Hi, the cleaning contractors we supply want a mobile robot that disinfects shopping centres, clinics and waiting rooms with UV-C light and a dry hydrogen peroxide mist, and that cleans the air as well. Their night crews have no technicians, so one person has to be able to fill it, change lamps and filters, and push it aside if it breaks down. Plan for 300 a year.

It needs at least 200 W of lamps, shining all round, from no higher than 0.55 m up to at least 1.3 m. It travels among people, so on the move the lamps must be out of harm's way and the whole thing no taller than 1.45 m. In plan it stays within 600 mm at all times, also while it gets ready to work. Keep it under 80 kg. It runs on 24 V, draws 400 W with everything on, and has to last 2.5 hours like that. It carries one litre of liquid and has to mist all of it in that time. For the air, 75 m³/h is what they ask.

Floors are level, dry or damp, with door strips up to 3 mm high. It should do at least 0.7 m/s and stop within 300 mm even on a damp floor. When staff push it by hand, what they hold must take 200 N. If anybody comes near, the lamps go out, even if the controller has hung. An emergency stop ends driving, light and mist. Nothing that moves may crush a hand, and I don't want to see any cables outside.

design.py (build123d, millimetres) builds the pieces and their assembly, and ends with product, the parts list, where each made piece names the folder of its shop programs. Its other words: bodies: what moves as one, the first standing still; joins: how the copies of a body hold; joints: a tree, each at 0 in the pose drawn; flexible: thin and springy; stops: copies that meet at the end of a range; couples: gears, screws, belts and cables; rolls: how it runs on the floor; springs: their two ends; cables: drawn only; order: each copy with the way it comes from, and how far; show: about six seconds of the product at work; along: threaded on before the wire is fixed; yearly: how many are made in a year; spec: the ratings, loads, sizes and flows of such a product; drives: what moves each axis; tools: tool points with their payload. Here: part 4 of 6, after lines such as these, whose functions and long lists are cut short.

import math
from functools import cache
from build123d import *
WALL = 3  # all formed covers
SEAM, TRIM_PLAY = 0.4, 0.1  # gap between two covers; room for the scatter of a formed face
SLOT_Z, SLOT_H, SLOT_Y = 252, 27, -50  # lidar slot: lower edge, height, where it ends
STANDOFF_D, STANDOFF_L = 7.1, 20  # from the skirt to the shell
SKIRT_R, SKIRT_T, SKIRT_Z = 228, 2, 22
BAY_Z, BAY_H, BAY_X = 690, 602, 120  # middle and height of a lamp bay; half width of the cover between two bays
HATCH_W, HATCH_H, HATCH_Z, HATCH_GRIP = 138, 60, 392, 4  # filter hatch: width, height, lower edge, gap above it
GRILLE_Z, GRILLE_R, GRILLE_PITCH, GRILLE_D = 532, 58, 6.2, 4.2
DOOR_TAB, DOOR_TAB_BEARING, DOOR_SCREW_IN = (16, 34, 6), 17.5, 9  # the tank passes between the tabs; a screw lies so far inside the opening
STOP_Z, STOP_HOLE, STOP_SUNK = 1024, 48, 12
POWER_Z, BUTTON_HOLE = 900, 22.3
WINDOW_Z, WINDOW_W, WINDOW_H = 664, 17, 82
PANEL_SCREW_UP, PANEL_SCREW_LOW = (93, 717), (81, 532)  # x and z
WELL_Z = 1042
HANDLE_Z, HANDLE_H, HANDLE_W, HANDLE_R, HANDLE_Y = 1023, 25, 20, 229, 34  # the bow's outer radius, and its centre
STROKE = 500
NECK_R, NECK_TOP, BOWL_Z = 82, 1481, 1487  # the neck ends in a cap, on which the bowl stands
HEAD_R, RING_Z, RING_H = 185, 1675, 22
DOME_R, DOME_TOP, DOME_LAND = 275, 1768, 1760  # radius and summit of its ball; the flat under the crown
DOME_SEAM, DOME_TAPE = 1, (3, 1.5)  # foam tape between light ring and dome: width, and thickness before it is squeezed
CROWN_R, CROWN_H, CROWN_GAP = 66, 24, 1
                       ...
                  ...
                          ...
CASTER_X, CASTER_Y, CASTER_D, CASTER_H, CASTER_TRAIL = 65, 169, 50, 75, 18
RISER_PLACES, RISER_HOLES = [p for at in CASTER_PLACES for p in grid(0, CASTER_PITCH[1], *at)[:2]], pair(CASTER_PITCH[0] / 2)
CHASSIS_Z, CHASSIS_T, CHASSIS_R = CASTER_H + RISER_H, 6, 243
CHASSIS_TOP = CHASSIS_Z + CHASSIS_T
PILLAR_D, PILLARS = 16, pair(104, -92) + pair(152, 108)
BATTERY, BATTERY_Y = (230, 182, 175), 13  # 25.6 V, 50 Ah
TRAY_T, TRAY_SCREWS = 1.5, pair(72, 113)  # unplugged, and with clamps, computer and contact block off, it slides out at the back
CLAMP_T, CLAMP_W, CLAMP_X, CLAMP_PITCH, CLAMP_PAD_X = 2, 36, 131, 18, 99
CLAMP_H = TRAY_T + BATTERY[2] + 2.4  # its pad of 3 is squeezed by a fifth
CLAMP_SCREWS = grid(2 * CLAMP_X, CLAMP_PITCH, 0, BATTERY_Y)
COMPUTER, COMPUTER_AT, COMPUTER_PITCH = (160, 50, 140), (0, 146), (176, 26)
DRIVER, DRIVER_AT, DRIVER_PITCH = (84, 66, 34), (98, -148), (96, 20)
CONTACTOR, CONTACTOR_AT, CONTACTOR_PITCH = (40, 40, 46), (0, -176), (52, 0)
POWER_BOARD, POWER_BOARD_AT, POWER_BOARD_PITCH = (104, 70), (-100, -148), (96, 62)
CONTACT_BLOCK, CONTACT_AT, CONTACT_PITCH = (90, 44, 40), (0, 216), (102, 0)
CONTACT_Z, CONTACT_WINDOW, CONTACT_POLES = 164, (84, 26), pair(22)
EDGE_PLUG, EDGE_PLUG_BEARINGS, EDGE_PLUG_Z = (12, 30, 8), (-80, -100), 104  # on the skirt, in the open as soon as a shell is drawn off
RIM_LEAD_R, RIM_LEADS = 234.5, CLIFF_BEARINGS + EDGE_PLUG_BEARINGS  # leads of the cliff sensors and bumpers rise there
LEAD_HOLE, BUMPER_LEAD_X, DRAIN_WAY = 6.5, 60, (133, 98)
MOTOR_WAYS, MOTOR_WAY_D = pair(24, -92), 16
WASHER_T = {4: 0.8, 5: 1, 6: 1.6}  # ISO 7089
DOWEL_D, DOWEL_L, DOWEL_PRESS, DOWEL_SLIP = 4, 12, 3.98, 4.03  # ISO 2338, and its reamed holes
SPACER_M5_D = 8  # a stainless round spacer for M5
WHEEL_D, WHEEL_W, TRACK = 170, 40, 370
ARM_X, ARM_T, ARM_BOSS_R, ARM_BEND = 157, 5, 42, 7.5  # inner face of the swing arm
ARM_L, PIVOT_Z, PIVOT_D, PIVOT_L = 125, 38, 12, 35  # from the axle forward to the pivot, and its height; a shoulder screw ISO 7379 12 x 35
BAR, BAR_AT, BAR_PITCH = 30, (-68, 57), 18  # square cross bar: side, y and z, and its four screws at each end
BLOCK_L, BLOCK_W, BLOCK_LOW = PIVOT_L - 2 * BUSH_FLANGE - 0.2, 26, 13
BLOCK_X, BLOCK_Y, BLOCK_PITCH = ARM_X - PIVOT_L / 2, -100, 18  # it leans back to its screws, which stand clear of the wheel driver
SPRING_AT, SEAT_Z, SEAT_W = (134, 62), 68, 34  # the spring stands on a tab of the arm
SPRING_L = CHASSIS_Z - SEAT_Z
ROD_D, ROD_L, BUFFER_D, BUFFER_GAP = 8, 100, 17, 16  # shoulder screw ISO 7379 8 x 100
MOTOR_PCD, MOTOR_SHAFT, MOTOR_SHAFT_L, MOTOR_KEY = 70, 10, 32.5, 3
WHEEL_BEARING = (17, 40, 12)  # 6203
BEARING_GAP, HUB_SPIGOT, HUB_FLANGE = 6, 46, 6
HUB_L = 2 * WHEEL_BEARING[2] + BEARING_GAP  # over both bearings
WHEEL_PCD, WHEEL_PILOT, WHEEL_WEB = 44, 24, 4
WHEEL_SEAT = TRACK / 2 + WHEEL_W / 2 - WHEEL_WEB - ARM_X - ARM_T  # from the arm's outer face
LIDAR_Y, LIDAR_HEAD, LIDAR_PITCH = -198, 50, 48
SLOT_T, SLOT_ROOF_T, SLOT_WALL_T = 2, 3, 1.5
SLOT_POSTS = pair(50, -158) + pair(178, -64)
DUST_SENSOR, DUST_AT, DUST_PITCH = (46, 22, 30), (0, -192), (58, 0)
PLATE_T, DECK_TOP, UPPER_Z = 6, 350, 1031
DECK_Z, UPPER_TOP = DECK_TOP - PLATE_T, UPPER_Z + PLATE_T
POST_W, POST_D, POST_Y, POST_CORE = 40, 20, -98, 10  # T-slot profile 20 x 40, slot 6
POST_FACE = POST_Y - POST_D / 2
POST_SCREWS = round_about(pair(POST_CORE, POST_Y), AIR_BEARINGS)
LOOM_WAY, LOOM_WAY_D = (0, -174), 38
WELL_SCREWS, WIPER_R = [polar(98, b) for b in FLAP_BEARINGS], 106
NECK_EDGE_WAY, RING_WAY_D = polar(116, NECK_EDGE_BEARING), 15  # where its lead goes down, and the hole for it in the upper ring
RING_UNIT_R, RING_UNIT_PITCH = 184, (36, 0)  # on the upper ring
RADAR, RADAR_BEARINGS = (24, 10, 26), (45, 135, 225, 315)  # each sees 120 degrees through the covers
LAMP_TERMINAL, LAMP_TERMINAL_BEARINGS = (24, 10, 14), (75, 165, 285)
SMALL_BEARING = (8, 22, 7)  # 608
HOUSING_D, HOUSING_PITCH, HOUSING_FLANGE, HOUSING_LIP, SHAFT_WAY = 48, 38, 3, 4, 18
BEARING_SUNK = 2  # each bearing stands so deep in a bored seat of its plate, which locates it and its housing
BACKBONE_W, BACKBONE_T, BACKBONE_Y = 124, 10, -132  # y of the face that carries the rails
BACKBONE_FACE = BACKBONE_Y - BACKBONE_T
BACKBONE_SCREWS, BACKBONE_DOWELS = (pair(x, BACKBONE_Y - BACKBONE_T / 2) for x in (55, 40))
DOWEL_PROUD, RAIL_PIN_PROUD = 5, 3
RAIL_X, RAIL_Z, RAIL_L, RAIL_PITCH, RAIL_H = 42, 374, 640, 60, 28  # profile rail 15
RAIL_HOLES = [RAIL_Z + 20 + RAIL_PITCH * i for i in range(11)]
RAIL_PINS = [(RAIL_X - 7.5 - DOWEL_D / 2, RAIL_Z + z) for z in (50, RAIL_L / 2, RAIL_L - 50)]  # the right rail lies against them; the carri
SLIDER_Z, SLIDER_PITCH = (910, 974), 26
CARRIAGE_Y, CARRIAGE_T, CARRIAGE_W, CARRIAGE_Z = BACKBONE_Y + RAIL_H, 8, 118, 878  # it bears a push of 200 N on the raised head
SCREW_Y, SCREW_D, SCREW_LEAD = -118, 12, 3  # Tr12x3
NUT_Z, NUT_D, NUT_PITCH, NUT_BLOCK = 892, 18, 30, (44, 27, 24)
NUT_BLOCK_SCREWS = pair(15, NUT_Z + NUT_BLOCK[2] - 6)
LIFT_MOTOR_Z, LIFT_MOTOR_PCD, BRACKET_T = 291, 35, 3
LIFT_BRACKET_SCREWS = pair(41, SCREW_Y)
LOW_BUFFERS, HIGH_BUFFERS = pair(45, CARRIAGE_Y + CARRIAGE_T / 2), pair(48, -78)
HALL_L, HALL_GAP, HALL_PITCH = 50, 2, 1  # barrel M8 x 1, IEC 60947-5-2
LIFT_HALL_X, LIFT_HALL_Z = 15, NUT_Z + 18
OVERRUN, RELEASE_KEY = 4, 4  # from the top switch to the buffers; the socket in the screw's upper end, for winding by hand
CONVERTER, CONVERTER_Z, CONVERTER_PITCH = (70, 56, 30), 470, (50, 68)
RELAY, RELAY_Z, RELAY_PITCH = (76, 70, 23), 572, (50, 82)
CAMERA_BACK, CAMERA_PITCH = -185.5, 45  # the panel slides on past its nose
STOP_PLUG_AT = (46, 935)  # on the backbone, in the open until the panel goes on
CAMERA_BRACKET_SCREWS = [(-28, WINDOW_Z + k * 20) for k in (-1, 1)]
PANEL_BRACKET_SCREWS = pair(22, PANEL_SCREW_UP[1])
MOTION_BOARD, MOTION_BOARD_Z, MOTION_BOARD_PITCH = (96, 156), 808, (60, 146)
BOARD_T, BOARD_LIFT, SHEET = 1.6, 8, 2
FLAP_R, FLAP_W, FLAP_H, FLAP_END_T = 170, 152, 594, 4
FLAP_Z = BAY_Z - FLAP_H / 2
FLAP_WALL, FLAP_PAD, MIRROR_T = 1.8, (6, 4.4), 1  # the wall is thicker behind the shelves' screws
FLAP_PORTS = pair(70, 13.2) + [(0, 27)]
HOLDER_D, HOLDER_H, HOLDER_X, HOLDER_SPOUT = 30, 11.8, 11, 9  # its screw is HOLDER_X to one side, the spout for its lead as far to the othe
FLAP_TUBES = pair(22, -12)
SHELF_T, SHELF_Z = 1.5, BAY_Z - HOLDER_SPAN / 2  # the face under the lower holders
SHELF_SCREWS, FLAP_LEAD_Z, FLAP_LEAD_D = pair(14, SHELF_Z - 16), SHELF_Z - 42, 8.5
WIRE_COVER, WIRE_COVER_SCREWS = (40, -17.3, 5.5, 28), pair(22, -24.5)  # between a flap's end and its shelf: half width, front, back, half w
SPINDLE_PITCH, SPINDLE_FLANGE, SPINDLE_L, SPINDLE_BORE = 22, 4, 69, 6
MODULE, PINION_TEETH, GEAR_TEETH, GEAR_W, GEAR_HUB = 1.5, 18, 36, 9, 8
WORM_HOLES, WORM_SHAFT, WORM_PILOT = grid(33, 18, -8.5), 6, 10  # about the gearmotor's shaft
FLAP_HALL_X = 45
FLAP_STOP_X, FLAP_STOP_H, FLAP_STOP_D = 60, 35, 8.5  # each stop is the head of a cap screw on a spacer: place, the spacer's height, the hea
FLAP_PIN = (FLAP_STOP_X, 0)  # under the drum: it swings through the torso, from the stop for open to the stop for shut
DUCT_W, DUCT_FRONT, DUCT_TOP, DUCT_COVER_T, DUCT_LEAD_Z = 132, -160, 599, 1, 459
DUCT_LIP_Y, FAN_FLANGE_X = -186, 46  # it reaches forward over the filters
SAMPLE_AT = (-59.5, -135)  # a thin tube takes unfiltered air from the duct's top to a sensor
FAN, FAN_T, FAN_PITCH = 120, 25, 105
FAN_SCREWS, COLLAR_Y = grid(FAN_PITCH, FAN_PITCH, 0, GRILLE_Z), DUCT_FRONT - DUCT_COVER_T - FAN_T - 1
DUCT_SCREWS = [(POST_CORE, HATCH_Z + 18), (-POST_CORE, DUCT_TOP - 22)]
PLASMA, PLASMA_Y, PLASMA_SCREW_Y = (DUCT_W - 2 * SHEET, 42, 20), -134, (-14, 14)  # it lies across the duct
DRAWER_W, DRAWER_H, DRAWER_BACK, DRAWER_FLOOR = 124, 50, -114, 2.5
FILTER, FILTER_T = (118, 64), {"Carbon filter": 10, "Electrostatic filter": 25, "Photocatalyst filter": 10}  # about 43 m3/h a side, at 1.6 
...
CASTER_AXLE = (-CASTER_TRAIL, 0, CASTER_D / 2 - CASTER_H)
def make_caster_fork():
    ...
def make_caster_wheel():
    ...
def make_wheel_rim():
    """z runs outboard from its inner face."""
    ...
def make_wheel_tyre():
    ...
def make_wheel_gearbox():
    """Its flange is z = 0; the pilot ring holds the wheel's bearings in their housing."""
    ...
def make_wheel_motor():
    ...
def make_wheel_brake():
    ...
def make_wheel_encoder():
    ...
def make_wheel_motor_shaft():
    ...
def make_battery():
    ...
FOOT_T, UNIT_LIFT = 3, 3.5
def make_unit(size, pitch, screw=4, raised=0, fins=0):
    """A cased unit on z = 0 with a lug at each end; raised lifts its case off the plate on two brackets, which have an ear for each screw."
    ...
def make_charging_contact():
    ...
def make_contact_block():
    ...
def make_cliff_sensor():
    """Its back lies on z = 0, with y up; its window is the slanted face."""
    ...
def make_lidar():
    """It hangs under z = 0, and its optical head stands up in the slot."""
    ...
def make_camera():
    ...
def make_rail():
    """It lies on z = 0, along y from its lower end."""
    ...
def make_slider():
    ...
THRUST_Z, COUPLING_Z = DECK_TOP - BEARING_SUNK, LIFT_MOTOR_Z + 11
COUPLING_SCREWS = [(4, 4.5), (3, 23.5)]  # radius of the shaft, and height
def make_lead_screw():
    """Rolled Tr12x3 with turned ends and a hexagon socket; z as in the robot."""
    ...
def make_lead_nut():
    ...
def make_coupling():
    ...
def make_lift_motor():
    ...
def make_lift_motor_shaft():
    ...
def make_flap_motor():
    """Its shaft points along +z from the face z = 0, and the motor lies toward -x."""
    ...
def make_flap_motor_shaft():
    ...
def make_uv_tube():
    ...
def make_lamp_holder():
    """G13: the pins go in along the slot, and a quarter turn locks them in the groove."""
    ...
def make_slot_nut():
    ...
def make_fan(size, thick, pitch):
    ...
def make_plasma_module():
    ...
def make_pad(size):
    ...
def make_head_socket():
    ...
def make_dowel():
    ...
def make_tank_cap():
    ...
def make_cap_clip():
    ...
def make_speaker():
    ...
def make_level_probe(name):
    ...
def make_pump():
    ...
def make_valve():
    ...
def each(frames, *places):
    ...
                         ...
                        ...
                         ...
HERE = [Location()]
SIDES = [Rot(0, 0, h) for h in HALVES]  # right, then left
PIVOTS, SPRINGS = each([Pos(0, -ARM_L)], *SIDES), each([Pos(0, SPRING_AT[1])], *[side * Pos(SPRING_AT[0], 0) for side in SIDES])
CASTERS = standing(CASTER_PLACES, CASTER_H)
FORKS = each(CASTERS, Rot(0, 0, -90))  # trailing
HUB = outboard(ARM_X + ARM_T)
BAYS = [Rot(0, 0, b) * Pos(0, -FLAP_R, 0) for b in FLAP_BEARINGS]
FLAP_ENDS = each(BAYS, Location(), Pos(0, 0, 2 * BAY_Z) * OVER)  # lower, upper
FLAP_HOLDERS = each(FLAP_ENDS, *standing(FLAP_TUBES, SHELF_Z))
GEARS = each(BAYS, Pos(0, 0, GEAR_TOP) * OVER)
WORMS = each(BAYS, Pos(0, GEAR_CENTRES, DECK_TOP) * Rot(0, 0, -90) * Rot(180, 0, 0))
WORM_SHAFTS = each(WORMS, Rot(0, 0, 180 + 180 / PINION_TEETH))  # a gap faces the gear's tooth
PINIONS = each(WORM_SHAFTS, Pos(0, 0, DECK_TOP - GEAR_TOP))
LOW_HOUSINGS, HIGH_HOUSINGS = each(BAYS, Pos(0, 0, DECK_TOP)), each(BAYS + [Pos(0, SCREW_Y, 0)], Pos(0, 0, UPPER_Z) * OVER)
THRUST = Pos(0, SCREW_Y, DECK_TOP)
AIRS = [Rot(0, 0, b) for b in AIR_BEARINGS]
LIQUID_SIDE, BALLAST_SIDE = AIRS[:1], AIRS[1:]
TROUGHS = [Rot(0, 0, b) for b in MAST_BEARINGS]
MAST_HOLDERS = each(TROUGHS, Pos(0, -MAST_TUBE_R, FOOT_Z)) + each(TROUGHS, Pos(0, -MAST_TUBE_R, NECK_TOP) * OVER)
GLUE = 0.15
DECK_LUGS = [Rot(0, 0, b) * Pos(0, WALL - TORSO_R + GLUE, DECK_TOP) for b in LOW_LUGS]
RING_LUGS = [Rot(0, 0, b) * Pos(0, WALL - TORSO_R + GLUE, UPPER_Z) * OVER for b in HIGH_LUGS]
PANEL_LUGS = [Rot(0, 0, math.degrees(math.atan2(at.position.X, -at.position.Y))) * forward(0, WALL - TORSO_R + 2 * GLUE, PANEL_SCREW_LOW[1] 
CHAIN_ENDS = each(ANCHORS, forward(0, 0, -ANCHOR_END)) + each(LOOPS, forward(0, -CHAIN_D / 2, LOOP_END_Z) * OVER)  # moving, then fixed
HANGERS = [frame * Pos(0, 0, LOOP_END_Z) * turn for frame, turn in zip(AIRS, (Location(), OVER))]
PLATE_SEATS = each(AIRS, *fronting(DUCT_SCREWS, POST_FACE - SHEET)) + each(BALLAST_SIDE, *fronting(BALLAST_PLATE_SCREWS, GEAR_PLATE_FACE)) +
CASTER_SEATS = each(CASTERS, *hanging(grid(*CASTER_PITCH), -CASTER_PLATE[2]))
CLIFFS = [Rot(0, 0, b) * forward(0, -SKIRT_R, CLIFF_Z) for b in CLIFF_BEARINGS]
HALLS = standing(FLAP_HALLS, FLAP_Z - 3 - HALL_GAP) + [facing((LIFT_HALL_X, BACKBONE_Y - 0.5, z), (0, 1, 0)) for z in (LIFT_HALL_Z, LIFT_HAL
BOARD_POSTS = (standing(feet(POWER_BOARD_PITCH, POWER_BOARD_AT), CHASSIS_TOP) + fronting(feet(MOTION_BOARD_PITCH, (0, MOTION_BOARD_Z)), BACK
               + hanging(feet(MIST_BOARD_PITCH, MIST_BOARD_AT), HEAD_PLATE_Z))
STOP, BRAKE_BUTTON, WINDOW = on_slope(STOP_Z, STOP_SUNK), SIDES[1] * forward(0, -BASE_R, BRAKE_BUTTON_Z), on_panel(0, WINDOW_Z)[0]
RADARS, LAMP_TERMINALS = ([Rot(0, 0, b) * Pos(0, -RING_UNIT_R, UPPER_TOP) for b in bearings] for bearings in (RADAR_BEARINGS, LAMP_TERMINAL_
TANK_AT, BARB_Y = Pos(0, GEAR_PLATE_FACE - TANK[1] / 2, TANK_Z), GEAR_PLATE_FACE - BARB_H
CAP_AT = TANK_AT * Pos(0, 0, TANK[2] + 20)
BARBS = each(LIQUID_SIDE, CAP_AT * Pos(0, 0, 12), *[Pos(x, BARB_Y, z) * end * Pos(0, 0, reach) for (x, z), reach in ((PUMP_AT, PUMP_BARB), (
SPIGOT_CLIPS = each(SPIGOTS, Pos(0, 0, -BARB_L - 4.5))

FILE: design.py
DOOR_SEATS = each(LIQUID_SIDE, *DOOR_SCREWS)
ROD_HEAD_Z, REBOUND_L, BUMP_L = CHASSIS_Z - ROD_L, SEAT_Z - ARM_T - BUFFER_GAP - CHASSIS_Z + ROD_L, SPRING_L - BUFFER_GAP
SLOT_TOP = SLOT_Z + SLOT_H + SLOT_ROOF_T
SLOT_HANG = DECK_Z - SLOT_TOP

PLACES = {
    "Chassis plate": [Pos(0, 0, CHASSIS_Z)],
    "Caster riser": standing(RISER_PLACES, CASTER_H), "Caster washer": CASTER_SEATS,
    "Skirt standoff": each(SKIRT_HOLES, Pos(0, 0, -1 - SKIRT_T - TRIM_PLAY)),
    "Caster plate": CASTERS, "Caster fork": FORKS, "Caster wheel": each(FORKS, forward(*CASTER_AXLE)),
    "Right swing arm": each(SIDES[:1], outboard(ARM_X)), "Swing arm": each(SIDES[1:], outboard(ARM_X)),
    "Cross bar": [outboard(0, *BAR_AT)],

    "Pivot block": [Pos(k * BLOCK_X, -ARM_L, PIVOT_Z) for k in (1, -1)],
    "Pivot bush": each(PIVOTS, *[Pos(BLOCK_X, 0) * half * outboard(BLOCK_L / 2, 0, PIVOT_Z) for half in SIDES]),
    "Pivot bolt": each(PIVOTS, outboard(ARM_X - PIVOT_L, 0, PIVOT_Z) * OVER),
    "Pivot nut": each(PIVOTS, outboard(ARM_X + ARM_T, 0, PIVOT_Z)),
    **dict.fromkeys(("Wheel bearing housing", "Wheel axle", "Axle circlip"), each(SIDES, HUB)),
    **dict.fromkeys(("Wheel bearing inner", "Wheel bearing outer"), each(SIDES, HUB, HUB * Pos(0, 0, HUB_L - WHEEL_BEARING[2]))),
    "Bearing spacer": each(SIDES, HUB * Pos(0, 0, WHEEL_BEARING[2])),
    **dict.fromkeys(("Wheel rim", "Wheel tyre"), each(SIDES, outboard(TRACK / 2 - WHEEL_W / 2))),
    **dict.fromkeys(("Wheel gearbox", "Wheel motor", "Wheel brake", "Wheel encoder", "Wheel motor shaft"), each(SIDES, outboard(ARM_X))),
    "Shaft washer": each(SIDES, HUB * Pos(0, 0, HUB_L - 2)),
    "Suspension spring": each(SPRINGS, Pos(0, 0, SEAT_Z)),
    "Spring rod": each(SPRINGS, Pos(0, 0, ROD_HEAD_Z) * OVER),
    "Rod nut": each(SPRINGS, Pos(0, 0, CHASSIS_TOP)),
    "Rebound buffer": each(SPRINGS, Pos(0, 0, ROD_HEAD_Z)),
    "Bump buffer": each(SPRINGS, Pos(0, 0, CHASSIS_Z - BUMP_L)),
    "Battery tray": [Pos(0, BATTERY_Y, CHASSIS_TOP)],
    "Battery": [Pos(0, BATTERY_Y, CHASSIS_TOP + TRAY_T)], "Battery clamp": each([Pos(0, BATTERY_Y, CHASSIS_TOP)], *SIDES),
    "Battery pad": standing(pair(-CLAMP_PAD_X, BATTERY_Y), CHASSIS_TOP + CLAMP_H),
    "Computer": [Pos(*COMPUTER_AT, CHASSIS_TOP)], "Wheel driver": [Pos(*DRIVER_AT, CHASSIS_TOP)], "Contactor": [Pos(*CONTACTOR_AT, CHASSIS_TOP)],
    "Contact block": [Pos(*CONTACT_AT, CHASSIS_TOP)],
    "Charging contact": [facing((x, CONTACT_AT[1] + CONTACT_BLOCK[1] / 2, CONTACT_Z), (0, 1, 0), (1, 0, 0)) for x, _ in CONTACT_POLES],
    "Cliff sensor": CLIFFS, "Edge plug": [Rot(0, 0, b) * forward(0, -SKIRT_R - GLUE, EDGE_PLUG_Z) for b in EDGE_PLUG_BEARINGS],
    "Board standoff": BOARD_POSTS,
    "Power board": [Pos(*POWER_BOARD_AT, CHASSIS_TOP + BOARD_LIFT)],
    "Motion board": [forward(0, BACKBONE_FACE - BOARD_LIFT, MOTION_BOARD_Z)],
    "Mist board": hanging([MIST_BOARD_AT], HEAD_PLATE_Z - BOARD_LIFT),
    "Pillar": standing(PILLARS, CHASSIS_TOP),
    "Slot floor": [Pos(0, 0, SLOT_Z - SLOT_T)], "Slot wall": [Pos(0, 0, SLOT_Z)], "Slot roof": [Pos(0, 0, SLOT_Z + SLOT_H)],
    "Slot spacer": standing(SLOT_POSTS, SLOT_Z), "Slot hanger": standing(SLOT_POSTS, DECK_Z - SLOT_HANG),
    "Lidar cheek": each([Pos(0, 0, SLOT_Z + SLOT_H / 2)], Location(), OVER),
    "Lidar": [Pos(0, LIDAR_Y, SLOT_Z - SLOT_T)], "Dust sensor": [Pos(*DUST_AT, SLOT_TOP)],
    "Deck": [Pos(0, 0, DECK_Z)], "Upper ring": [Pos(0, 0, UPPER_Z)], "Neck wiper": [Pos(0, 0, UPPER_TOP)],
    "Neck edge": [Pos(0, 0, WELL_Z)], "Well grommet": standing([NECK_EDGE_WAY], WELL_Z), "Ring grommet": hanging([NECK_EDGE_WAY], UPPER_Z), "Release plug": [Pos(0, SCREW_Y, WELL_Z)],
    "Stop plug": fronting([STOP_PLUG_AT], BACKBONE_FACE),
    "Post": each(AIRS, Pos(0, POST_Y, DECK_TOP)),
    "Backbone": [forward(0, BACKBONE_Y, 0)],
    "Dowel": (hanging(BACKBONE_DOWELS, DECK_TOP + DOWEL_L - DOWEL_PROUD) + standing(BACKBONE_DOWELS, UPPER_Z - DOWEL_L + DOWEL_PROUD)
              + each(fronting(RAIL_PINS, BACKBONE_Y - DOWEL_L + RAIL_PIN_PROUD), OVER)),
    "Presence radar": RADARS, "Lamp terminal": LAMP_TERMINALS,
    "Rail": [facing((x, BACKBONE_Y, RAIL_Z), (0, 1, 0), (-1, 0, 0)) for x, _ in pair(RAIL_X)],
    "Slider": [facing((x, BACKBONE_Y, z), (0, 1, 0), (-1, 0, 0)) for x, _ in pair(RAIL_X) for z in SLIDER_Z],
    "Lead screw": [Pos(0, SCREW_Y, 0)],
    **dict.fromkeys(("Lead nut", "Nut block"), [Pos(0, SCREW_Y, NUT_Z)]),
    "Thrust housing": [THRUST], "Thrust nut": hanging([(0, SCREW_Y)], THRUST_Z),
    "Bearing housing": LOW_HOUSINGS + HIGH_HOUSINGS,
    **dict.fromkeys(("Bearing inner", "Bearing outer"), each(LOW_HOUSINGS + HIGH_HOUSINGS + [THRUST, THRUST * Pos(0, 0, SMALL_BEARING[2])], Pos(0, 0, -BEARING_SUNK))),
    "Coupling": [Pos(0, SCREW_Y, COUPLING_Z)],
    "Lift motor bracket": hanging([(0, SCREW_Y)], DECK_Z),
    **dict.fromkeys(("Lift motor", "Lift motor shaft"), [Pos(0, SCREW_Y, LIFT_MOTOR_Z)]),
    "Lower buffer": standing(LOW_BUFFERS, DECK_TOP), "Upper buffer": hanging(HIGH_BUFFERS, UPPER_Z),
    "Hall switch": each(HALLS, OVER),
    "Switch nut": standing(FLAP_HALLS, DECK_TOP) + fronting([(LIFT_HALL_X, z) for z in (LIFT_HALL_Z, LIFT_HALL_Z - STROKE)], BACKBONE_FACE) + hanging(FLAP_HALLS, DECK_Z),
    "Magnet": each(BAYS, Pos(FLAP_HALL_X, 0, FLAP_Z) * OVER) + [forward(LIFT_HALL_X, CARRIAGE_Y - NUT_BLOCK[1] + 3, LIFT_HALL_Z)],
    "Converter": [forward(0, BACKBONE_FACE, CONVERTER_Z)], "Safety relay": [forward(0, BACKBONE_FACE, RELAY_Z)],
    "Camera bracket": [Pos(0, 0, WINDOW_Z)], "Camera": [forward(0, CAMERA_BACK, WINDOW_Z)], "Camera bezel": [facing(WINDOW.position, WINDOW.z_axis.direction, (1, 0, 0)) * Pos(0, 0, GLUE)],
    "Panel bracket": [Pos(0, 0, PANEL_SCREW_UP[1])],
    "Flap body": each(BAYS, Pos(0, 0, FLAP_Z + FLAP_END_T)), "Flap mirror": each(BAYS, Pos(0, 0, BAY_Z)),
    "Flap end": each(FLAP_ENDS, Pos(0, 0, FLAP_Z)), "Lamp shelf": each(FLAP_ENDS, Pos(0, 0, SHELF_Z)),
    "Wire cover": each(FLAP_ENDS, Pos(0, 0, FLAP_Z + FLAP_END_T)),
    "Drive spindle": each(FLAP_ENDS[::2], Pos(0, 0, FLAP_Z) * OVER), "Upper spindle": each(FLAP_ENDS[1::2], Pos(0, 0, FLAP_Z) * OVER),
    "Spindle sleeve": each(FLAP_ENDS[1::2], Pos(0, 0, FLAP_Z + 6) * OVER),
    "Flap gear": GEARS, "Flap pinion": PINIONS,
    "Flap stop spacer": standing(FLAP_STOPS, DECK_TOP), "Flap stop pin": each(BAYS, *hanging([FLAP_PIN], FLAP_Z + FLAP_END_T)),
    "Flap motor": WORMS, "Flap motor shaft": WORM_SHAFTS,
    "Lamp holder": FLAP_HOLDERS + MAST_HOLDERS,
    "UV tube": each(BAYS, *standing(FLAP_TUBES, SHELF_Z + HOLDER_H)) + each(MAST_HOLDERS[:3], Pos(0, 0, HOLDER_H)),
    "Air duct": AIRS, "Duct cover": AIRS, "Fan collar": each(AIRS, forward(0, COLLAR_Y, GRILLE_Z)),
    "Clinch nut": each(each(AIRS, *fronting(FAN_SCREWS, DUCT_FRONT + SHEET)), OVER) + each(each([Pos(0, 0, PANEL_SCREW_UP[1])], *PANEL_NUTS), Pos(0, 0, -WALL - SHEET) * OVER),
    "Air fan": each(AIRS, forward(0, DUCT_FRONT - DUCT_COVER_T, GRILLE_Z)), "Plasma module": each(AIRS, Pos(0, PLASMA_Y, DUCT_LEAD_Z)),
    "Filter drawer": each(AIRS, Pos(0, 0, HATCH_Z)),
    **{name: each(AIRS, Pos(0, FILTER_Y, HATCH_Z + DRAWER_FLOOR + sum(list(FILTER_T.values())[:i]))) for i, name in enumerate(FILTER_T)},
    "Drawer magnet": each(AIRS, *fronting([DRAWER_MAGNET], POST_FACE - SHEET - 2.1)) + each(AIRS, *fronting([DRAWER_MAGNET], POST_FACE - SHEET - 0.1)),  # on the drawers, and on the ducts
    "Drawer seal": each(AIRS, forward(0, POST_FACE - SHEET, HATCH_Z + DRAWER_H - DRAWER_SEAL[1] / 2), Pos(0, DUCT_LIP_Y + DRAWER_SEAL[1] / 2, DUCT_MOUTH) * OVER),  # behind it, and under the lip
    "Drawer side seal": each(AIRS, *[Pos(0, DUCT_LIP_Y + SIDE_SEAL[0] / 2) * half * outboard(SHEET - DUCT_W / 2, 0, DUCT_MOUTH - SIDE_SEAL[1] / 2) for half in SIDES]),
    "Plate washer": PLATE_SEATS, "Chain bracket": CHAIN_ENDS, "Chain anchor": each(ANCHORS, OVER), "Chain hanger": HANGERS,
    "Slot nut": each(LIQUID_SIDE, *fronting(DUCT_SCREWS + LIQUID_PLATE_SCREWS, POST_FACE)) + each(BALLAST_SIDE, *fronting(DUCT_SCREWS + BALLAST_PLATE_SCREWS, POST_FACE)),
    "Ballast plate": each(BALLAST_SIDE, forward(0, POST_FACE, 0)), "Liquid plate": each(LIQUID_SIDE, forward(0, POST_FACE, 0)),
    "Ballast": each(BALLAST_SIDE, *fronting([(x, BALLAST_Z) for x in BALLAST_X], GEAR_PLATE_FACE)),
    "Peroxide probe": each(BALLAST_SIDE, forward(0, GEAR_PLATE_FACE, PROBE_Z)), "Lamp relay": each(BALLAST_SIDE, *fronting([LAMP_RELAY_AT], GEAR_PLATE_FACE)),
    "Drip tray": each(LIQUID_SIDE, Pos(0, DRIP_Y, DUCT_TOP)),
    "Tank": each(LIQUID_SIDE, TANK_AT), "Tank cap": each(LIQUID_SIDE, CAP_AT), "Cap clip": each(LIQUID_SIDE, CAP_AT * Pos(0, 0, -11)),
    "Hose clip": each(BARBS, Pos(0, 0, -6)) + SPIGOT_CLIPS[:1], "Drain clip": SPIGOT_CLIPS[1:],
    "Tank strap": each(LIQUID_SIDE, forward(0, GEAR_PLATE_FACE, TANK_STRAP_Z)),
    "Tank level sensor": each(LIQUID_SIDE, forward(-TANK[0] / 2 - 5, GEAR_PLATE_FACE, TANK_Z + TANK_FULL)),
    "Pump": each(LIQUID_SIDE, *fronting([PUMP_AT], GEAR_PLATE_FACE)), "Valve": each(LIQUID_SIDE, *fronting([VALVE_AT], GEAR_PLATE_FACE)),
    **dict.fromkeys(("Mast carriage", "Mast core"), [Pos(0, 0, FOOT_Z)]),
    "Mast rib": [Rot(0, 0, b) * Pos(0, 0, FOOT_Z) for b in RIB_BEARINGS],
    "Tube guard": each(TROUGHS, *[Pos(0, 0, z) for z in GUARD_Z]),
    "Mast cap": [Pos(0, 0, NECK_TOP)],
    "Head spacer": standing(HEAD_POSTS, BOWL_Z),
    "Head washer": standing(HEAD_POSTS, BOWL_Z + WALL), "Head post": standing(HEAD_POSTS, HEAD_PLATE_Z - HEAD_POST_L), "Head plate": [Pos(0, 0, HEAD_PLATE_Z)],
    "Blower": [Pos(*BLOWER_AT, HEAD_PLATE_TOP)], "Speaker": [Pos(*SPEAKER_AT, HEAD_PLATE_TOP)],
    "Head socket": [Rot(0, 0, b) * Pos(0, -SOCKET_R, HEAD_PLATE_TOP) for b in SOCKET_BEARINGS.values()],
    "Basin post": standing(BASIN_POSTS, HEAD_PLATE_TOP), "Basin": [Pos(0, 0, BASIN_Z)],
    "Plate seal": [Pos(0, 0, HEAD_PLATE_Z)], "Head grommet": standing(HEAD_WAYS, HEAD_PLATE_TOP), "Basin gasket": [Pos(0, 0, BAFFLE_Z - GASKET_SEAT)],
    "Baffle": [Pos(0, 0, BAFFLE_Z)], **{name: standing([at], BAFFLE_Z + PP_WALL) for name, at in zip(PROBES, PROBE_PLACES)}, "Probe nut": hanging(PROBE_PLACES, BAFFLE_Z),
    "Light ring": [Pos(0, 0, RING_Z)], "Warning light": [Pos(0, 0, RING_Z + 2.5)], "Dome seal": [Pos(0, 0, RING_Z + RING_H)],
    "Nozzle": NOZZLES, "Wick holder": NOZZLES, "Wick spring": each(NOZZLES, Pos(0, 0, CUP_FLOOR)), "Wick retainer": each(NOZZLES, Pos(0, 0, CUP_FLOOR + WICK_SPRING_L)),
    "Atomiser": each(NOZZLES, Pos(0, 0, PIEZO_SEAT - PIEZO_T)), "Wick": each(NOZZLES, Pos(0, 0, PIEZO_SEAT - PIEZO_T - WICK_L)),
    "Crown seal": [Pos(0, 0, DOME_LAND - WALL)], "Crown": [Pos(0, 0, DOME_LAND + CROWN_GAP)],
    "Cover lug": DECK_LUGS + RING_LUGS + PANEL_LUGS, "Rim grommet": standing([polar(RIM_LEAD_R, b) for b in RIM_LEADS], CHASSIS_TOP),
    "Motor grommet": standing([*MOTOR_WAYS, DRAIN_WAY], CHASSIS_TOP), "Loom grommet": standing([LOOM_WAY], DECK_TOP), "Flap grommet": each(FLAP_ENDS, forward(0, SHELF_BACK, FLAP_LEAD_Z)),
    "Plate grommet": each(BALLAST_SIDE, *fronting([PLATE_WAY], GEAR_PLATE_FACE)) + each(LIQUID_SIDE, *fronting([OVERFLOW_WAY], GEAR_PLATE_FACE)),
    "Foot grommet": [Pos(0, 0, FOOT_Z)], "Cap grommet": hanging([(0, 0)], NECK_TOP),
    "Duct grommet": each(AIRS, forward(0, DUCT_FRONT - DUCT_COVER_T, DUCT_LEAD_Z), Pos(*SAMPLE_AT, DUCT_TOP)),
    "Rear base shell": SIDES[1:], "Base band": SIDES, "Bumper": SIDES,
    "Right cover": AIRS[:1], "Left cover": AIRS[1:], "Service door": LIQUID_SIDE, "Door tab": each(DOOR_SEATS, Pos(0, 0, -WALL - GLUE - DOOR_TAB[2])),
    "Handle block": [AIRS[0] * Pos(0, 0, HANDLE_Z), AIRS[1] * Pos(0, 0, HANDLE_Z) * OVER],
    "Power button": on_panel(0, POWER_Z), "Brake button": [BRAKE_BUTTON],
    "Stop cup": [on_slope(STOP_Z)], "Stop button": [STOP], "Stop button head": [STOP],
    "Button nut": [STOP * Pos(0, 0, -2.5) * OVER, on_panel(0, POWER_Z)[0] * Pos(0, 0, -WALL - 0.25) * OVER, BRAKE_BUTTON * Pos(0, 0, -WALL - 0.35) * Rot(0, 0, 90) * OVER],
    **dict.fromkeys(("Chassis skirt", "Front base shell", "Front cover", "Front panel", "Shoulder cover", "Handle", "Head bowl", "Head dome"), HERE),
}

SCREWS = {  # standard, and where each head bears; those in the drives, flaps and lift are set in thread locker
    "Caster screw": ("ISO4762 M6x70", each(CASTER_SEATS, Pos(0, 0, WASHER_T[6]))),
    "Block screw": ("ISO4762 M6x16", standing(BLOCK_SCREWS, CHASSIS_TOP)),
    "Bar screw": ("ISO10642 M5x16", each(each([Pos(0, BAR_AT[0])], *SIDES), *[outboard(ARM_X + ARM_T, y, z) for y, z in grid(BAR_PITCH, BAR_PITCH, 0, BAR_AT[1])])),
    "Hub screw": ("ISO4762 M5x20", each(each(SIDES, HUB), *standing(on_circle(MOTOR_PCD), HUB_FLANGE))),
    "Wheel screw": ("ISO7380 M6x10", each(each(SIDES, HUB), *standing(on_circle(WHEEL_PCD), WHEEL_SEAT + WHEEL_WEB))),
    "Shaft screw": ("ISO4762 M4x12", each(SIDES, HUB * Pos(0, 0, HUB_L - 1))),
    "Tray screw": ("ISO4762 M4x6", standing(TRAY_SCREWS, CHASSIS_TOP + TRAY_T)),
    "Clamp screw": ("ISO4762 M5x8", standing(CLAMP_SCREWS, CHASSIS_TOP + CLAMP_T)),
    "Chassis unit screw": ("ISO4762 M4x8", standing(feet(COMPUTER_PITCH, COMPUTER_AT) + feet(DRIVER_PITCH, DRIVER_AT) + feet(CONTACTOR_PITCH, CONTACTOR_AT) + feet(CONTACT_PITCH, CONTACT_AT), CHASSIS_TOP + FOOT_T)),
    "Cliff screw": ("ISO7380 M3x6", each(CLIFFS, Pos(0, 0, -SKIRT_T - 0.1) * OVER)),
    "Board screw": ("ISO7380 M3x6", each(BOARD_POSTS, Pos(0, 0, BOARD_LIFT + BOARD_T))),
    "Pillar screw": ("ISO4762 M8x20", standing(PILLARS, DECK_TOP) + hanging(PILLARS, CHASSIS_Z)),
    "Slot screw": ("ISO4762 M4x100", hanging(SLOT_POSTS, SLOT_Z - SLOT_T)),
    "Lidar screw": ("ISO7380 M3x8", standing(grid(LIDAR_PITCH, LIDAR_PITCH, 0, LIDAR_Y), SLOT_Z)),
    "Dust sensor screw": ("ISO7380 M3x6", standing(feet(DUST_PITCH, DUST_AT), SLOT_TOP + FOOT_T)),
    "Frame screw": ("ISO4762 M5x16", hanging(POST_SCREWS + BACKBONE_SCREWS, DECK_Z) + standing(BACKBONE_SCREWS + UPPER_HANDLE_SCREWS, UPPER_TOP)),
    "Post screw": ("ISO10642 M5x16", standing(POST_SCREWS, UPPER_TOP)),
    "Housing screw": ("ISO4762 M4x8", each(LOW_HOUSINGS + HIGH_HOUSINGS + [THRUST], *standing(pair(HOUSING_PITCH / 2), HOUSING_FLANGE))),
    "Rail screw": ("ISO4762 M4x16", each(PLACES["Rail"], *[Pos(0, z - RAIL_Z, 15 - 5.3) for z in RAIL_HOLES])),
    "Slider screw": ("ISO4762 M4x12", each(fronting(SLIDER_SCREWS, CARRIAGE_Y + CARRIAGE_T), OVER)),
    "Nut block screw": ("ISO4762 M4x16", each(fronting(NUT_BLOCK_SCREWS, CARRIAGE_Y + CARRIAGE_T), OVER)),
    "Lead nut screw": ("ISO4762 M4x12", hanging(pair(NUT_PITCH / 2, SCREW_Y), NUT_Z - 5)),
    "Lift motor screw": ("ISO4762 M4x10", each(PLACES["Lift motor"], *standing(on_circle(LIFT_MOTOR_PCD), BRACKET_T))),
    "Lift bracket screw": ("ISO4762 M5x8", hanging(LIFT_BRACKET_SCREWS, DECK_Z - BRACKET_T)),
    "Backbone unit screw": ("ISO4762 M4x10", fronting(feet(CONVERTER_PITCH, (0, CONVERTER_Z)) + feet(RELAY_PITCH, (0, RELAY_Z)), BACKBONE_FACE - FOOT_T)
                            + fronting(CAMERA_BRACKET_SCREWS + PANEL_BRACKET_SCREWS, BACKBONE_FACE - SHEET)),
    "Camera screw": ("ISO7380 M3x6", each(PLACES["Camera"], *hanging([(0, k * CAMERA_PITCH / 2) for k in (-1, 1)], -SHEET))),
    "Flap motor screw": ("ISO7380 M3x10", each(WORMS, *standing(WORM_HOLES, PLATE_T))),
    "Set screw": ("ISO4026 M4x6", each(GEARS, forward(0, -SPINDLE_FLAT[0] - 6, GEAR_W + GEAR_HUB / 2)) + each(PINIONS, forward(0, 0.5 - WORM_SHAFT / 2 - 6, GEAR_W + GEAR_HUB / 2))
                  + [facing((0, SCREW_Y + r - 0.5 + 6, COUPLING_Z + z), (0, 1, 0)) for r, z in COUPLING_SCREWS]),
    "Flap end screw": ("ISO7380 M4x12", each(FLAP_ENDS, *hanging(FLAP_PORTS, FLAP_Z))),
    "Flap stop screw": ("ISO4762 M5x40", standing(FLAP_STOPS, DECK_TOP + FLAP_STOP_H)),
    "Spindle screw": ("ISO7380 M4x8", each(FLAP_ENDS, *hanging(pair(SPINDLE_PITCH / 2), FLAP_Z - SPINDLE_FLANGE))),
    "Wire cover screw": ("ISO7380 M3x6", each(FLAP_ENDS, *standing(WIRE_COVER_SCREWS, FLAP_Z + FLAP_END_T + MIRROR_T))),
    "Shelf screw": ("TAPPING 2.9x9.5", each(FLAP_ENDS, *fronting(SHELF_SCREWS, SHELF_BACK - SHELF_T))),
    "Flap holder screw": ("ISO7380 M4x8", each(FLAP_HOLDERS, Pos(HOLDER_X, 0, -SHELF_T) * OVER)),
    "Foot holder screw": ("ISO4762 M4x14", each(MAST_HOLDERS[:3], Pos(HOLDER_X, 0, -CARRIAGE_T) * OVER)),
    "Cap holder screw": ("ISO4762 M4x12", each(MAST_HOLDERS[3:], Pos(HOLDER_X, 0, -PLATE_T) * OVER)),
    "Anchor screw": ("ISO7380 M5x12", each(ANCHORS, Pos(0, ANCHOR_SCREW, -ANCHOR[2]) * OVER)),
    "Chain screw": ("ISO7380 M3x6", each(CHAIN_ENDS, *standing(CHAIN_END_SCREWS, CHAIN_END_T))),
    "Hanger screw": ("ISO7380 M4x8", each(each(HANGERS, *fronting(feet(HANGER_PITCH, (HANGER_SCREW_X, 0)), POST_FACE + HANGER_T)), OVER)),
    "Mast screw": ("ISO4762 M4x16", hanging(MAST_PORTS, FOOT_UNDER) + standing(MAST_PORTS, BOWL_Z)),
    "Duct screw": ("ISO7380 M4x8", each(PLATE_SEATS[:4], Pos(0, 0, WASHER_T[4]))),
    "Plasma screw": ("ISO7380 M3x6", each(each(PLACES["Plasma module"], *SIDES), *[outboard(DUCT_W / 2, y, 0) for y in PLASMA_SCREW_Y])),
    "Fan screw": ("ISO7380 M4x30", each(PLACES["Air fan"], *standing(grid(FAN_PITCH, FAN_PITCH), FAN_T))),
    "Plate screw": ("ISO7380 M4x12", each(PLATE_SEATS[4:], Pos(0, 0, WASHER_T[4]))),

    "Ballast screw": ("ISO4762 M4x8", each(BALLAST_SIDE, *fronting(BALLAST_SCREWS, GEAR_PLATE_FACE - FOOT_T))),
    "Pump screw": ("ISO4762 M4x8", each(LIQUID_SIDE, *fronting(LIQUID_SCREWS[:4], GEAR_PLATE_FACE - FOOT_T), *fronting(TANK_STRAP_SCREWS, GEAR_PLATE_FACE - SHEET))),
    "Shell screw": ("ISO7380 M4x10", each(each(SIDES, *SHELL_SCREWS), Pos(0, 0, TRIM_PLAY))),
    "Deck lug screw": ("TAPPING 4.2x16", hanging(LOW_LUG_SCREWS, DECK_Z)),
    "Ring lug screw": ("TAPPING 4.2x16", standing(HIGH_LUG_SCREWS, UPPER_TOP)),
    "Ring unit screw": ("ISO7380 M3x8", standing(RING_UNIT_SCREWS, UPPER_TOP + FOOT_T)),
    "Handle screw": ("ISO4762 M6x30", HANDLE_SCREWS),
    "Door screw": ("ISO7380 M4x10", DOOR_SEATS),
    "Upper panel screw": ("ISO7380 M4x8", on_panel(*PANEL_SCREW_UP)),
    "Lower panel screw": ("TAPPING 4.2x16", on_panel(*PANEL_SCREW_LOW)),
    "Well screw": ("ISO7380 M4x10", standing(WELL_SCREWS, WELL_Z)),
    "Head plate screw": ("ISO7380 M5x12", standing(HEAD_POSTS, HEAD_PLATE_TOP)),
    "Blower screw": ("ISO7380 M4x20", each(PLACES["Blower"], *standing(grid(BLOWER_PITCH, BLOWER_PITCH), BLOWER_T))),
    "Speaker screw": ("ISO7380 M3x6", each(PLACES["Speaker"], *standing(grid(SPEAKER_PITCH, SPEAKER_PITCH), 2))),
    "Socket screw": ("ISO7380 M3x8", hanging(SOCKET_SCREWS, HEAD_PLATE_Z)),
    "Basin screw": ("ISO7380 M4x12", standing(BASIN_POSTS, BAFFLE_Z + PP_WALL)),
    "Nozzle screw": ("TAPPING 2.2x9.5", each(NOZZLE_BOSSES, Pos(0, 0, HOLDER_FLANGE_Z - HOLDER_FLANGE_T) * OVER)),
    "Dome screw": ("TAPPING 2.9x9.5", standing(DOME_SCREWS, DOME_LAND + TRIM_PLAY)),
}
PLACES |= {name: places for name, (_, places) in SCREWS.items()}


if __name__ == "__main__":
    assembly = Compound(children=[
        PLACES["Chassis plate"][0] * make_chassis_plate(),  # Chassis plate-1
        *[at * make_caster_riser() for at in PLACES["Caster riser"]],  # Caster riser
        *[at * make_sleeve(6.4, 12, WASHER_T[6]) for at in PLACES["Caster washer"]],  # Caster washer
        *[at * make_sleeve(4, STANDOFF_D, STANDOFF_L) for at in PLACES["Skirt standoff"]],  # Skirt standoff
        *[at * make_caster_plate() for at in PLACES["Caster plate"]],  # Caster plate
        *[at * make_caster_fork() for at in PLACES["Caster fork"]],  # Caster fork
        *[at * make_caster_wheel() for at in PLACES["Caster wheel"]],  # Caster wheel
        PLACES["Swing arm"][0] * make_swing_arm(),  # Swing arm-1
        PLACES["Right swing arm"][0] * make_right_swing_arm(),  # Right swing arm-1
        PLACES["Cross bar"][0] * make_cross_bar(),  # Cross bar-1
        *[at * make_pivot_block() for at in PLACES["Pivot block"]],  # Pivot block
        *[at * make_pivot_bush() for at in PLACES["Pivot bush"]],  # Pivot bush
        *[at * make_shoulder_screw(PIVOT_D, PIVOT_L, 10, 16, 18, 9) for at in PLACES["Pivot bolt"]],  # Pivot bolt
        *[at * make_nut(10, 16, 11.4, 3) for at in PLACES["Pivot nut"]],  # Pivot nut
        *[at * make_wheel_bearing_housing() for at in PLACES["Wheel bearing housing"]],  # Wheel bearing housing
        *[at * make_wheel_axle() for at in PLACES["Wheel axle"]],  # Wheel axle
        *[at * make_circlip() for at in PLACES["Axle circlip"]],  # Axle circlip
        *[at * make_inner_ring(WHEEL_BEARING) for at in PLACES["Wheel bearing inner"]],  # Wheel bearing inner
        *[at * make_outer_ring(WHEEL_BEARING) for at in PLACES["Wheel bearing outer"]],  # Wheel bearing outer
        *[at * make_bearing_spacer() for at in PLACES["Bearing spacer"]],  # Bearing spacer
        *[at * make_wheel_rim() for at in PLACES["Wheel rim"]],  # Wheel rim
        *[at * make_wheel_tyre() for at in PLACES["Wheel tyre"]],  # Wheel tyre
        *[at * make_wheel_gearbox() for at in PLACES["Wheel gearbox"]],  # Wheel gearbox
        *[at * make_wheel_motor() for at in PLACES["Wheel motor"]],  # Wheel motor
        *[at * make_wheel_brake() for at in PLACES["Wheel brake"]],  # Wheel brake
        *[at * make_wheel_encoder() for at in PLACES["Wheel encoder"]],  # Wheel encoder
        *[at * make_wheel_motor_shaft() for at in PLACES["Wheel motor shaft"]],  # Wheel motor shaft
        *[at * make_sleeve(4.3, 13, 1) for at in PLACES["Shaft washer"]],  # Shaft washer
        *[at * make_suspension_spring() for at in PLACES["Suspension spring"]],  # Suspension spring
        *[at * make_shoulder_screw(ROD_D, ROD_L, 6, 11, 13, 5.5) for at in PLACES["Spring rod"]],  # Spring rod
        *[at * make_nut(6, 10, 3.2) for at in PLACES["Rod nut"]],  # Rod nut
        *[at * make_sleeve(ROD_D - 0.2, BUFFER_D, REBOUND_L) for at in PLACES["Rebound buffer"]],  # Rebound buffer
        *[at * make_sleeve(ROD_D - 0.2, BUFFER_D, BUMP_L) for at in PLACES["Bump buffer"]],  # Bump buffer
        PLACES["Battery tray"][0] * make_battery_tray(),  # Battery tray-1
        PLACES["Battery"][0] * make_battery(),  # Battery-1
        *[at * make_battery_clamp() for at in PLACES["Battery clamp"]],  # Battery clamp
        *[at * make_battery_pad() for at in PLACES["Battery pad"]],  # Battery pad
        PLACES["Computer"][0] * make_unit(COMPUTER, COMPUTER_PITCH, 4, UNIT_LIFT, 14),  # Computer-1
        PLACES["Wheel driver"][0] * make_unit(DRIVER, DRIVER_PITCH, 4, UNIT_LIFT, 8),  # Wheel driver-1
        PLACES["Contactor"][0] * make_unit(CONTACTOR, CONTACTOR_PITCH),  # Contactor-1
        PLACES["Contact block"][0] * make_contact_block(),  # Contact block-1
        *[at * make_charging_contact() for at in PLACES["Charging contact"]],  # Charging contact
        *[at * make_cliff_sensor() for at in PLACES["Cliff sensor"]],  # Cliff sensor
        *[at * make_pad(EDGE_PLUG) for at in PLACES["Edge plug"]],  # Edge plug
        *[at * make_standoff(3, BOARD_LIFT, 5.5, 4.5) for at in PLACES["Board standoff"]],  # Board standoff
        PLACES["Power board"][0] * make_power_board(),  # Power board-1
        PLACES["Motion board"][0] * make_motion_board(),  # Motion board-1
        PLACES["Mist board"][0] * make_mist_board(),  # Mist board-1
        *[at * make_pillar() for at in PLACES["Pillar"]],  # Pillar
        PLACES["Slot floor"][0] * make_slot_floor(),  # Slot floor-1
        PLACES["Slot wall"][0] * make_slot_wall(),  # Slot wall-1
        PLACES["Slot roof"][0] * make_slot_roof(),  # Slot roof-1
        *[at * make_lidar_cheek() for at in PLACES["Lidar cheek"]],  # Lidar cheek
        *[at * make_sleeve(4.3, 8, SLOT_H) for at in PLACES["Slot spacer"]],  # Slot spacer
        *[at * make_sleeve(4.3, 8, SLOT_HANG) for at in PLACES["Slot hanger"]],  # Slot hanger
        PLACES["Lidar"][0] * make_lidar(),  # Lidar-1
        PLACES["Dust sensor"][0] * make_unit(DUST_SENSOR, DUST_PITCH, 3),  # Dust sensor-1
        PLACES["Deck"][0] * make_deck(),  # Deck-1
        PLACES["Upper ring"][0] * make_upper_ring(),  # Upper ring-1
        PLACES["Neck wiper"][0] * make_neck_wiper(),  # Neck wiper-1
        PLACES["Neck edge"][0] * make_neck_edge(),  # Neck edge-1
        PLACES["Well grommet"][0] * make_grommet(*GROMMETS["Well grommet"]),  # Well grommet-1
        PLACES["Ring grommet"][0] * make_grommet(*GROMMETS["Ring grommet"]),  # Ring grommet-1
        PLACES["Release plug"][0] * make_release_plug(),  # Release plug-1
        PLACES["Stop plug"][0] * make_pad(EDGE_PLUG),  # Stop plug-1
        *[at * make_post() for at in PLACES["Post"]],  # Post
        PLACES["Backbone"][0] * make_backbone(),  # Backbone-1
        *[at * make_dowel() for at in PLACES["Dowel"]],  # Dowel
        *[at * make_unit(RADAR, RING_UNIT_PITCH, 3) for at in PLACES["Presence radar"]],  # Presence radar
        *[at * make_unit(LAMP_TERMINAL, RING_UNIT_PITCH, 3) for at in PLACES["Lamp terminal"]],  # Lamp terminal
        *[at * make_rail() for at in PLACES["Rail"]],  # Rail
        *[at * make_slider() for at in PLACES["Slider"]],  # Slider
        PLACES["Lead screw"][0] * make_lead_screw(),  # Lead screw-1
        PLACES["Lead nut"][0] * make_lead_nut(),  # Lead nut-1
        PLACES["Nut block"][0] * make_nut_block(),  # Nut block-1
        PLACES["Thrust housing"][0] * make_thrust_housing(),  # Thrust housing-1
        PLACES["Thrust nut"][0] * make_nut(8, 13, 9.2, 2.4),  # Thrust nut-1
        *[at * make_bearing_housing() for at in PLACES["Bearing housing"]],  # Bearing housing
        *[at * make_inner_ring(SMALL_BEARING) for at in PLACES["Bearing inner"]],  # Bearing inner
        *[at * make_outer_ring(SMALL_BEARING) for at in PLACES["Bearing outer"]],  # Bearing outer
        PLACES["Coupling"][0] * make_coupling(),  # Coupling-1
        PLACES["Lift motor bracket"][0] * make_lift_motor_bracket(),  # Lift motor bracket-1
        PLACES["Lift motor"][0] * make_lift_motor(),  # Lift motor-1
        PLACES["Lift motor shaft"][0] * make_lift_motor_shaft(),  # Lift motor shaft-1
        *[at * make_buffer(CARRIAGE_Z - STROKE - DECK_TOP) for at in PLACES["Lower buffer"]],  # Lower buffer
        *[at * make_buffer(UPPER_Z - FOOT_Z - OVERRUN) for at in PLACES["Upper buffer"]],  # Upper buffer
        *[at * make_disc(8, HALL_L) for at in PLACES["Hall switch"]],  # Hall switch
        *[at * make_nut(8, 13, 4) for at in PLACES["Switch nut"]],  # Switch nut
        *[at * make_disc(6, 3) for at in PLACES["Magnet"]],  # Magnet
        PLACES["Converter"][0] * make_unit(CONVERTER, CONVERTER_PITCH, 4, 0, 7),  # Converter-1
        PLACES["Safety relay"][0] * make_unit(RELAY, RELAY_PITCH),  # Safety relay-1
        PLACES["Camera bracket"][0] * make_camera_bracket(),  # Camera bracket-1
        PLACES["Camera"][0] * make_camera(),  # Camera-1
        PLACES["Camera bezel"][0] * make_camera_bezel(),  # Camera bezel-1
        PLACES["Panel bracket"][0] * make_panel_bracket(),  # Panel bracket-1
        *[at * make_flap_body() for at in PLACES["Flap body"]],  # Flap body
        *[at * make_flap_mirror() for at in PLACES["Flap mirror"]],  # Flap mirror
        *[at * make_flap_end() for at in PLACES["Flap end"]],  # Flap end
        *[at * make_lamp_shelf() for at in PLACES["Lamp shelf"]],  # Lamp shelf
        *[at * make_wire_cover() for at in PLACES["Wire cover"]],  # Wire cover
        *[at * make_drive_spindle() for at in PLACES["Drive spindle"]],  # Drive spindle
        *[at * make_upper_spindle() for at in PLACES["Upper spindle"]],  # Upper spindle
        *[at * make_sleeve(SPINDLE_BORE - 1, SPINDLE_BORE + 0.2, SPINDLE_L + 8) for at in PLACES["Spindle sleeve"]],  # Spindle sleeve
        *[at * make_flap_gear() for at in PLACES["Flap gear"]],  # Flap gear
        *[at * make_flap_pinion() for at in PLACES["Flap pinion"]],  # Flap pinion
        *[at * make_sleeve(5.3, SPACER_M5_D, FLAP_STOP_H) for at in PLACES["Flap stop spacer"]],  # Flap stop spacer
        *[at * make_dowel() for at in PLACES["Flap stop pin"]],  # Flap stop pin
        *[at * make_flap_motor() for at in PLACES["Flap motor"]],  # Flap motor
        *[at * make_flap_motor_shaft() for at in PLACES["Flap motor shaft"]],  # Flap motor shaft
        *[at * make_lamp_holder() for at in PLACES["Lamp holder"]],  # Lamp holder
        *[at * make_uv_tube() for at in PLACES["UV tube"]],  # UV tube
        *[at * make_air_duct() for at in PLACES["Air duct"]],  # Air duct
        *[at * make_duct_cover() for at in PLACES["Duct cover"]],  # Duct cover
        *[at * make_fan_collar() for at in PLACES["Fan collar"]],  # Fan collar
        *[at * make_clinch_nut() for at in PLACES["Clinch nut"]],  # Clinch nut
        *[at * make_fan(FAN, FAN_T, FAN_PITCH) for at in PLACES["Air fan"]],  # Air fan
        *[at * make_plasma_module() for at in PLACES["Plasma module"]],  # Plasma module
        *[at * make_filter_drawer() for at in PLACES["Filter drawer"]],  # Filter drawer
        *[at * make_pad((*FILTER, FILTER_T["Carbon filter"])) for at in PLACES["Carbon filter"]],  # Carbon filter
        *[at * make_pad((*FILTER, FILTER_T["Electrostatic filter"])) for at in PLACES["Electrostatic filter"]],  # Electrostatic filter
        *[at * make_pad((*FILTER, FILTER_T["Photocatalyst filter"])) for at in PLACES["Photocatalyst filter"]],  # Photocatalyst filter
        *[at * make_disc(10, 2) for at in PLACES["Drawer magnet"]],  # Drawer magnet
        *[at * make_pad(DRAWER_SEAL) for at in PLACES["Drawer seal"]],  # Drawer seal
        *[at * make_pad(SIDE_SEAL) for at in PLACES["Drawer side seal"]],  # Drawer side seal
        *[at * make_sleeve(4.3, 9, WASHER_T[4]) for at in PLACES["Plate washer"]],  # Plate washer
        *[at * make_chain_bracket() for at in PLACES["Chain bracket"]],  # Chain bracket
        *[at * make_chain_anchor() for at in PLACES["Chain anchor"]],  # Chain anchor
        *[at * make_chain_hanger() for at in PLACES["Chain hanger"]],  # Chain hanger
        *[at * make_slot_nut() for at in PLACES["Slot nut"]],  # Slot nut
        PLACES["Ballast plate"][0] * make_ballast_plate(),  # Ballast plate-1
        PLACES["Liquid plate"][0] * make_liquid_plate(),  # Liquid plate-1
        *[at * make_unit(BALLAST, BALLAST_PITCH) for at in PLACES["Ballast"]],  # Ballast
        PLACES["Peroxide probe"][0] * make_unit(PROBE, PROBE_PITCH, 4, 0, 5),  # Peroxide probe-1
        PLACES["Lamp relay"][0] * make_unit(LAMP_RELAY, LAMP_RELAY_PITCH),  # Lamp relay-1
        PLACES["Drip tray"][0] * make_drip_tray(),  # Drip tray-1
        PLACES["Tank"][0] * make_tank(),  # Tank-1
        PLACES["Tank cap"][0] * make_tank_cap(),  # Tank cap-1
        PLACES["Cap clip"][0] * make_cap_clip(),  # Cap clip-1
        *[at * make_hose_clip(BARB_D) for at in PLACES["Hose clip"]],  # Hose clip
        *[at * make_hose_clip(DRAIN_BARB_D) for at in PLACES["Drain clip"]],  # Drain clip
        PLACES["Tank strap"][0] * make_tank_strap(),  # Tank strap-1
        PLACES["Tank level sensor"][0] * make_pad((8, 20, 30)),  # Tank level sensor-1
        PLACES["Pump"][0] * make_pump(),  # Pump-1
        PLACES["Valve"][0] * make_valve(),  # Valve-1
        PLACES["Mast carriage"][0] * make_mast_carriage(),  # Mast carriage-1
        PLACES["Mast core"][0] * make_mast_core(),  # Mast core-1
        *[at * make_mast_rib() for at in PLACES["Mast rib"]],  # Mast rib
        *[at * make_tube_guard() for at in PLACES["Tube guard"]],  # Tube guard
        PLACES["Mast cap"][0] * make_mast_cap(),  # Mast cap-1
        *[at * make_sleeve(5.3, SPACER_M5_D, WALL) for at in PLACES["Head spacer"]],  # Head spacer
        *[at * make_sleeve(5.3, HEAD_WASHER_D, WASHER_T[5]) for at in PLACES["Head washer"]],  # Head washer
        *[at * make_standoff(5, HEAD_POST_L, 8, HEAD_STUD) for at in PLACES["Head post"]],  # Head post
        PLACES["Head plate"][0] * make_head_plate(),  # Head plate-1
        PLACES["Plate seal"][0] * make_sleeve(2 * HEAD_PLATE_R, 2 * (HEAD_PLATE_R + PLATE_SEAL_T), HEAD_PLATE_T),  # Plate seal-1
        *[at * make_grommet(*GROMMETS["Head grommet"]) for at in PLACES["Head grommet"]],  # Head grommet
        PLACES["Blower"][0] * make_fan(BLOWER, BLOWER_T, BLOWER_PITCH),  # Blower-1
        PLACES["Speaker"][0] * make_speaker(),  # Speaker-1
        *[at * make_head_socket() for at in PLACES["Head socket"]],  # Head socket
        *[at * make_standoff(4, BASIN_POST_L, 7, 6) for at in PLACES["Basin post"]],  # Basin post
        PLACES["Basin"][0] * make_basin(),  # Basin-1
        PLACES["Basin gasket"][0] * make_sleeve(2 * GASKET_R[0], 2 * GASKET_R[1], GASKET_T),  # Basin gasket-1
        PLACES["Baffle"][0] * make_baffle(),  # Baffle-1
        PLACES["Level probe"][0] * make_level_probe("Level probe"),  # Level probe-1
        PLACES["Full probe"][0] * make_level_probe("Full probe"),  # Full probe-1
        *[at * make_nut(8, 13, 6.5) for at in PLACES["Probe nut"]],  # Probe nut
        PLACES["Light ring"][0] * make_light_ring(),  # Light ring-1
        PLACES["Warning light"][0] * make_sleeve(2 * RING_BORE + 0.5, 2 * RING_BORE + 4.5, 10),  # Warning light-1
        PLACES["Dome seal"][0] * make_sleeve(2 * (HEAD_R - 0.5 - DOME_TAPE[0]), 2 * (HEAD_R - 0.5), DOME_TAPE[1]),  # Dome seal-1
        *[at * make_nozzle() for at in PLACES["Nozzle"]],  # Nozzle
        *[at * make_wick_holder() for at in PLACES["Wick holder"]],  # Wick holder
        *[at * make_disc(PIEZO_D, PIEZO_T) for at in PLACES["Atomiser"]],  # Atomiser
        *[at * make_disc(WICK_D, WICK_L) for at in PLACES["Wick"]],  # Wick
        *[at * make_wick_spring() for at in PLACES["Wick spring"]],  # Wick spring
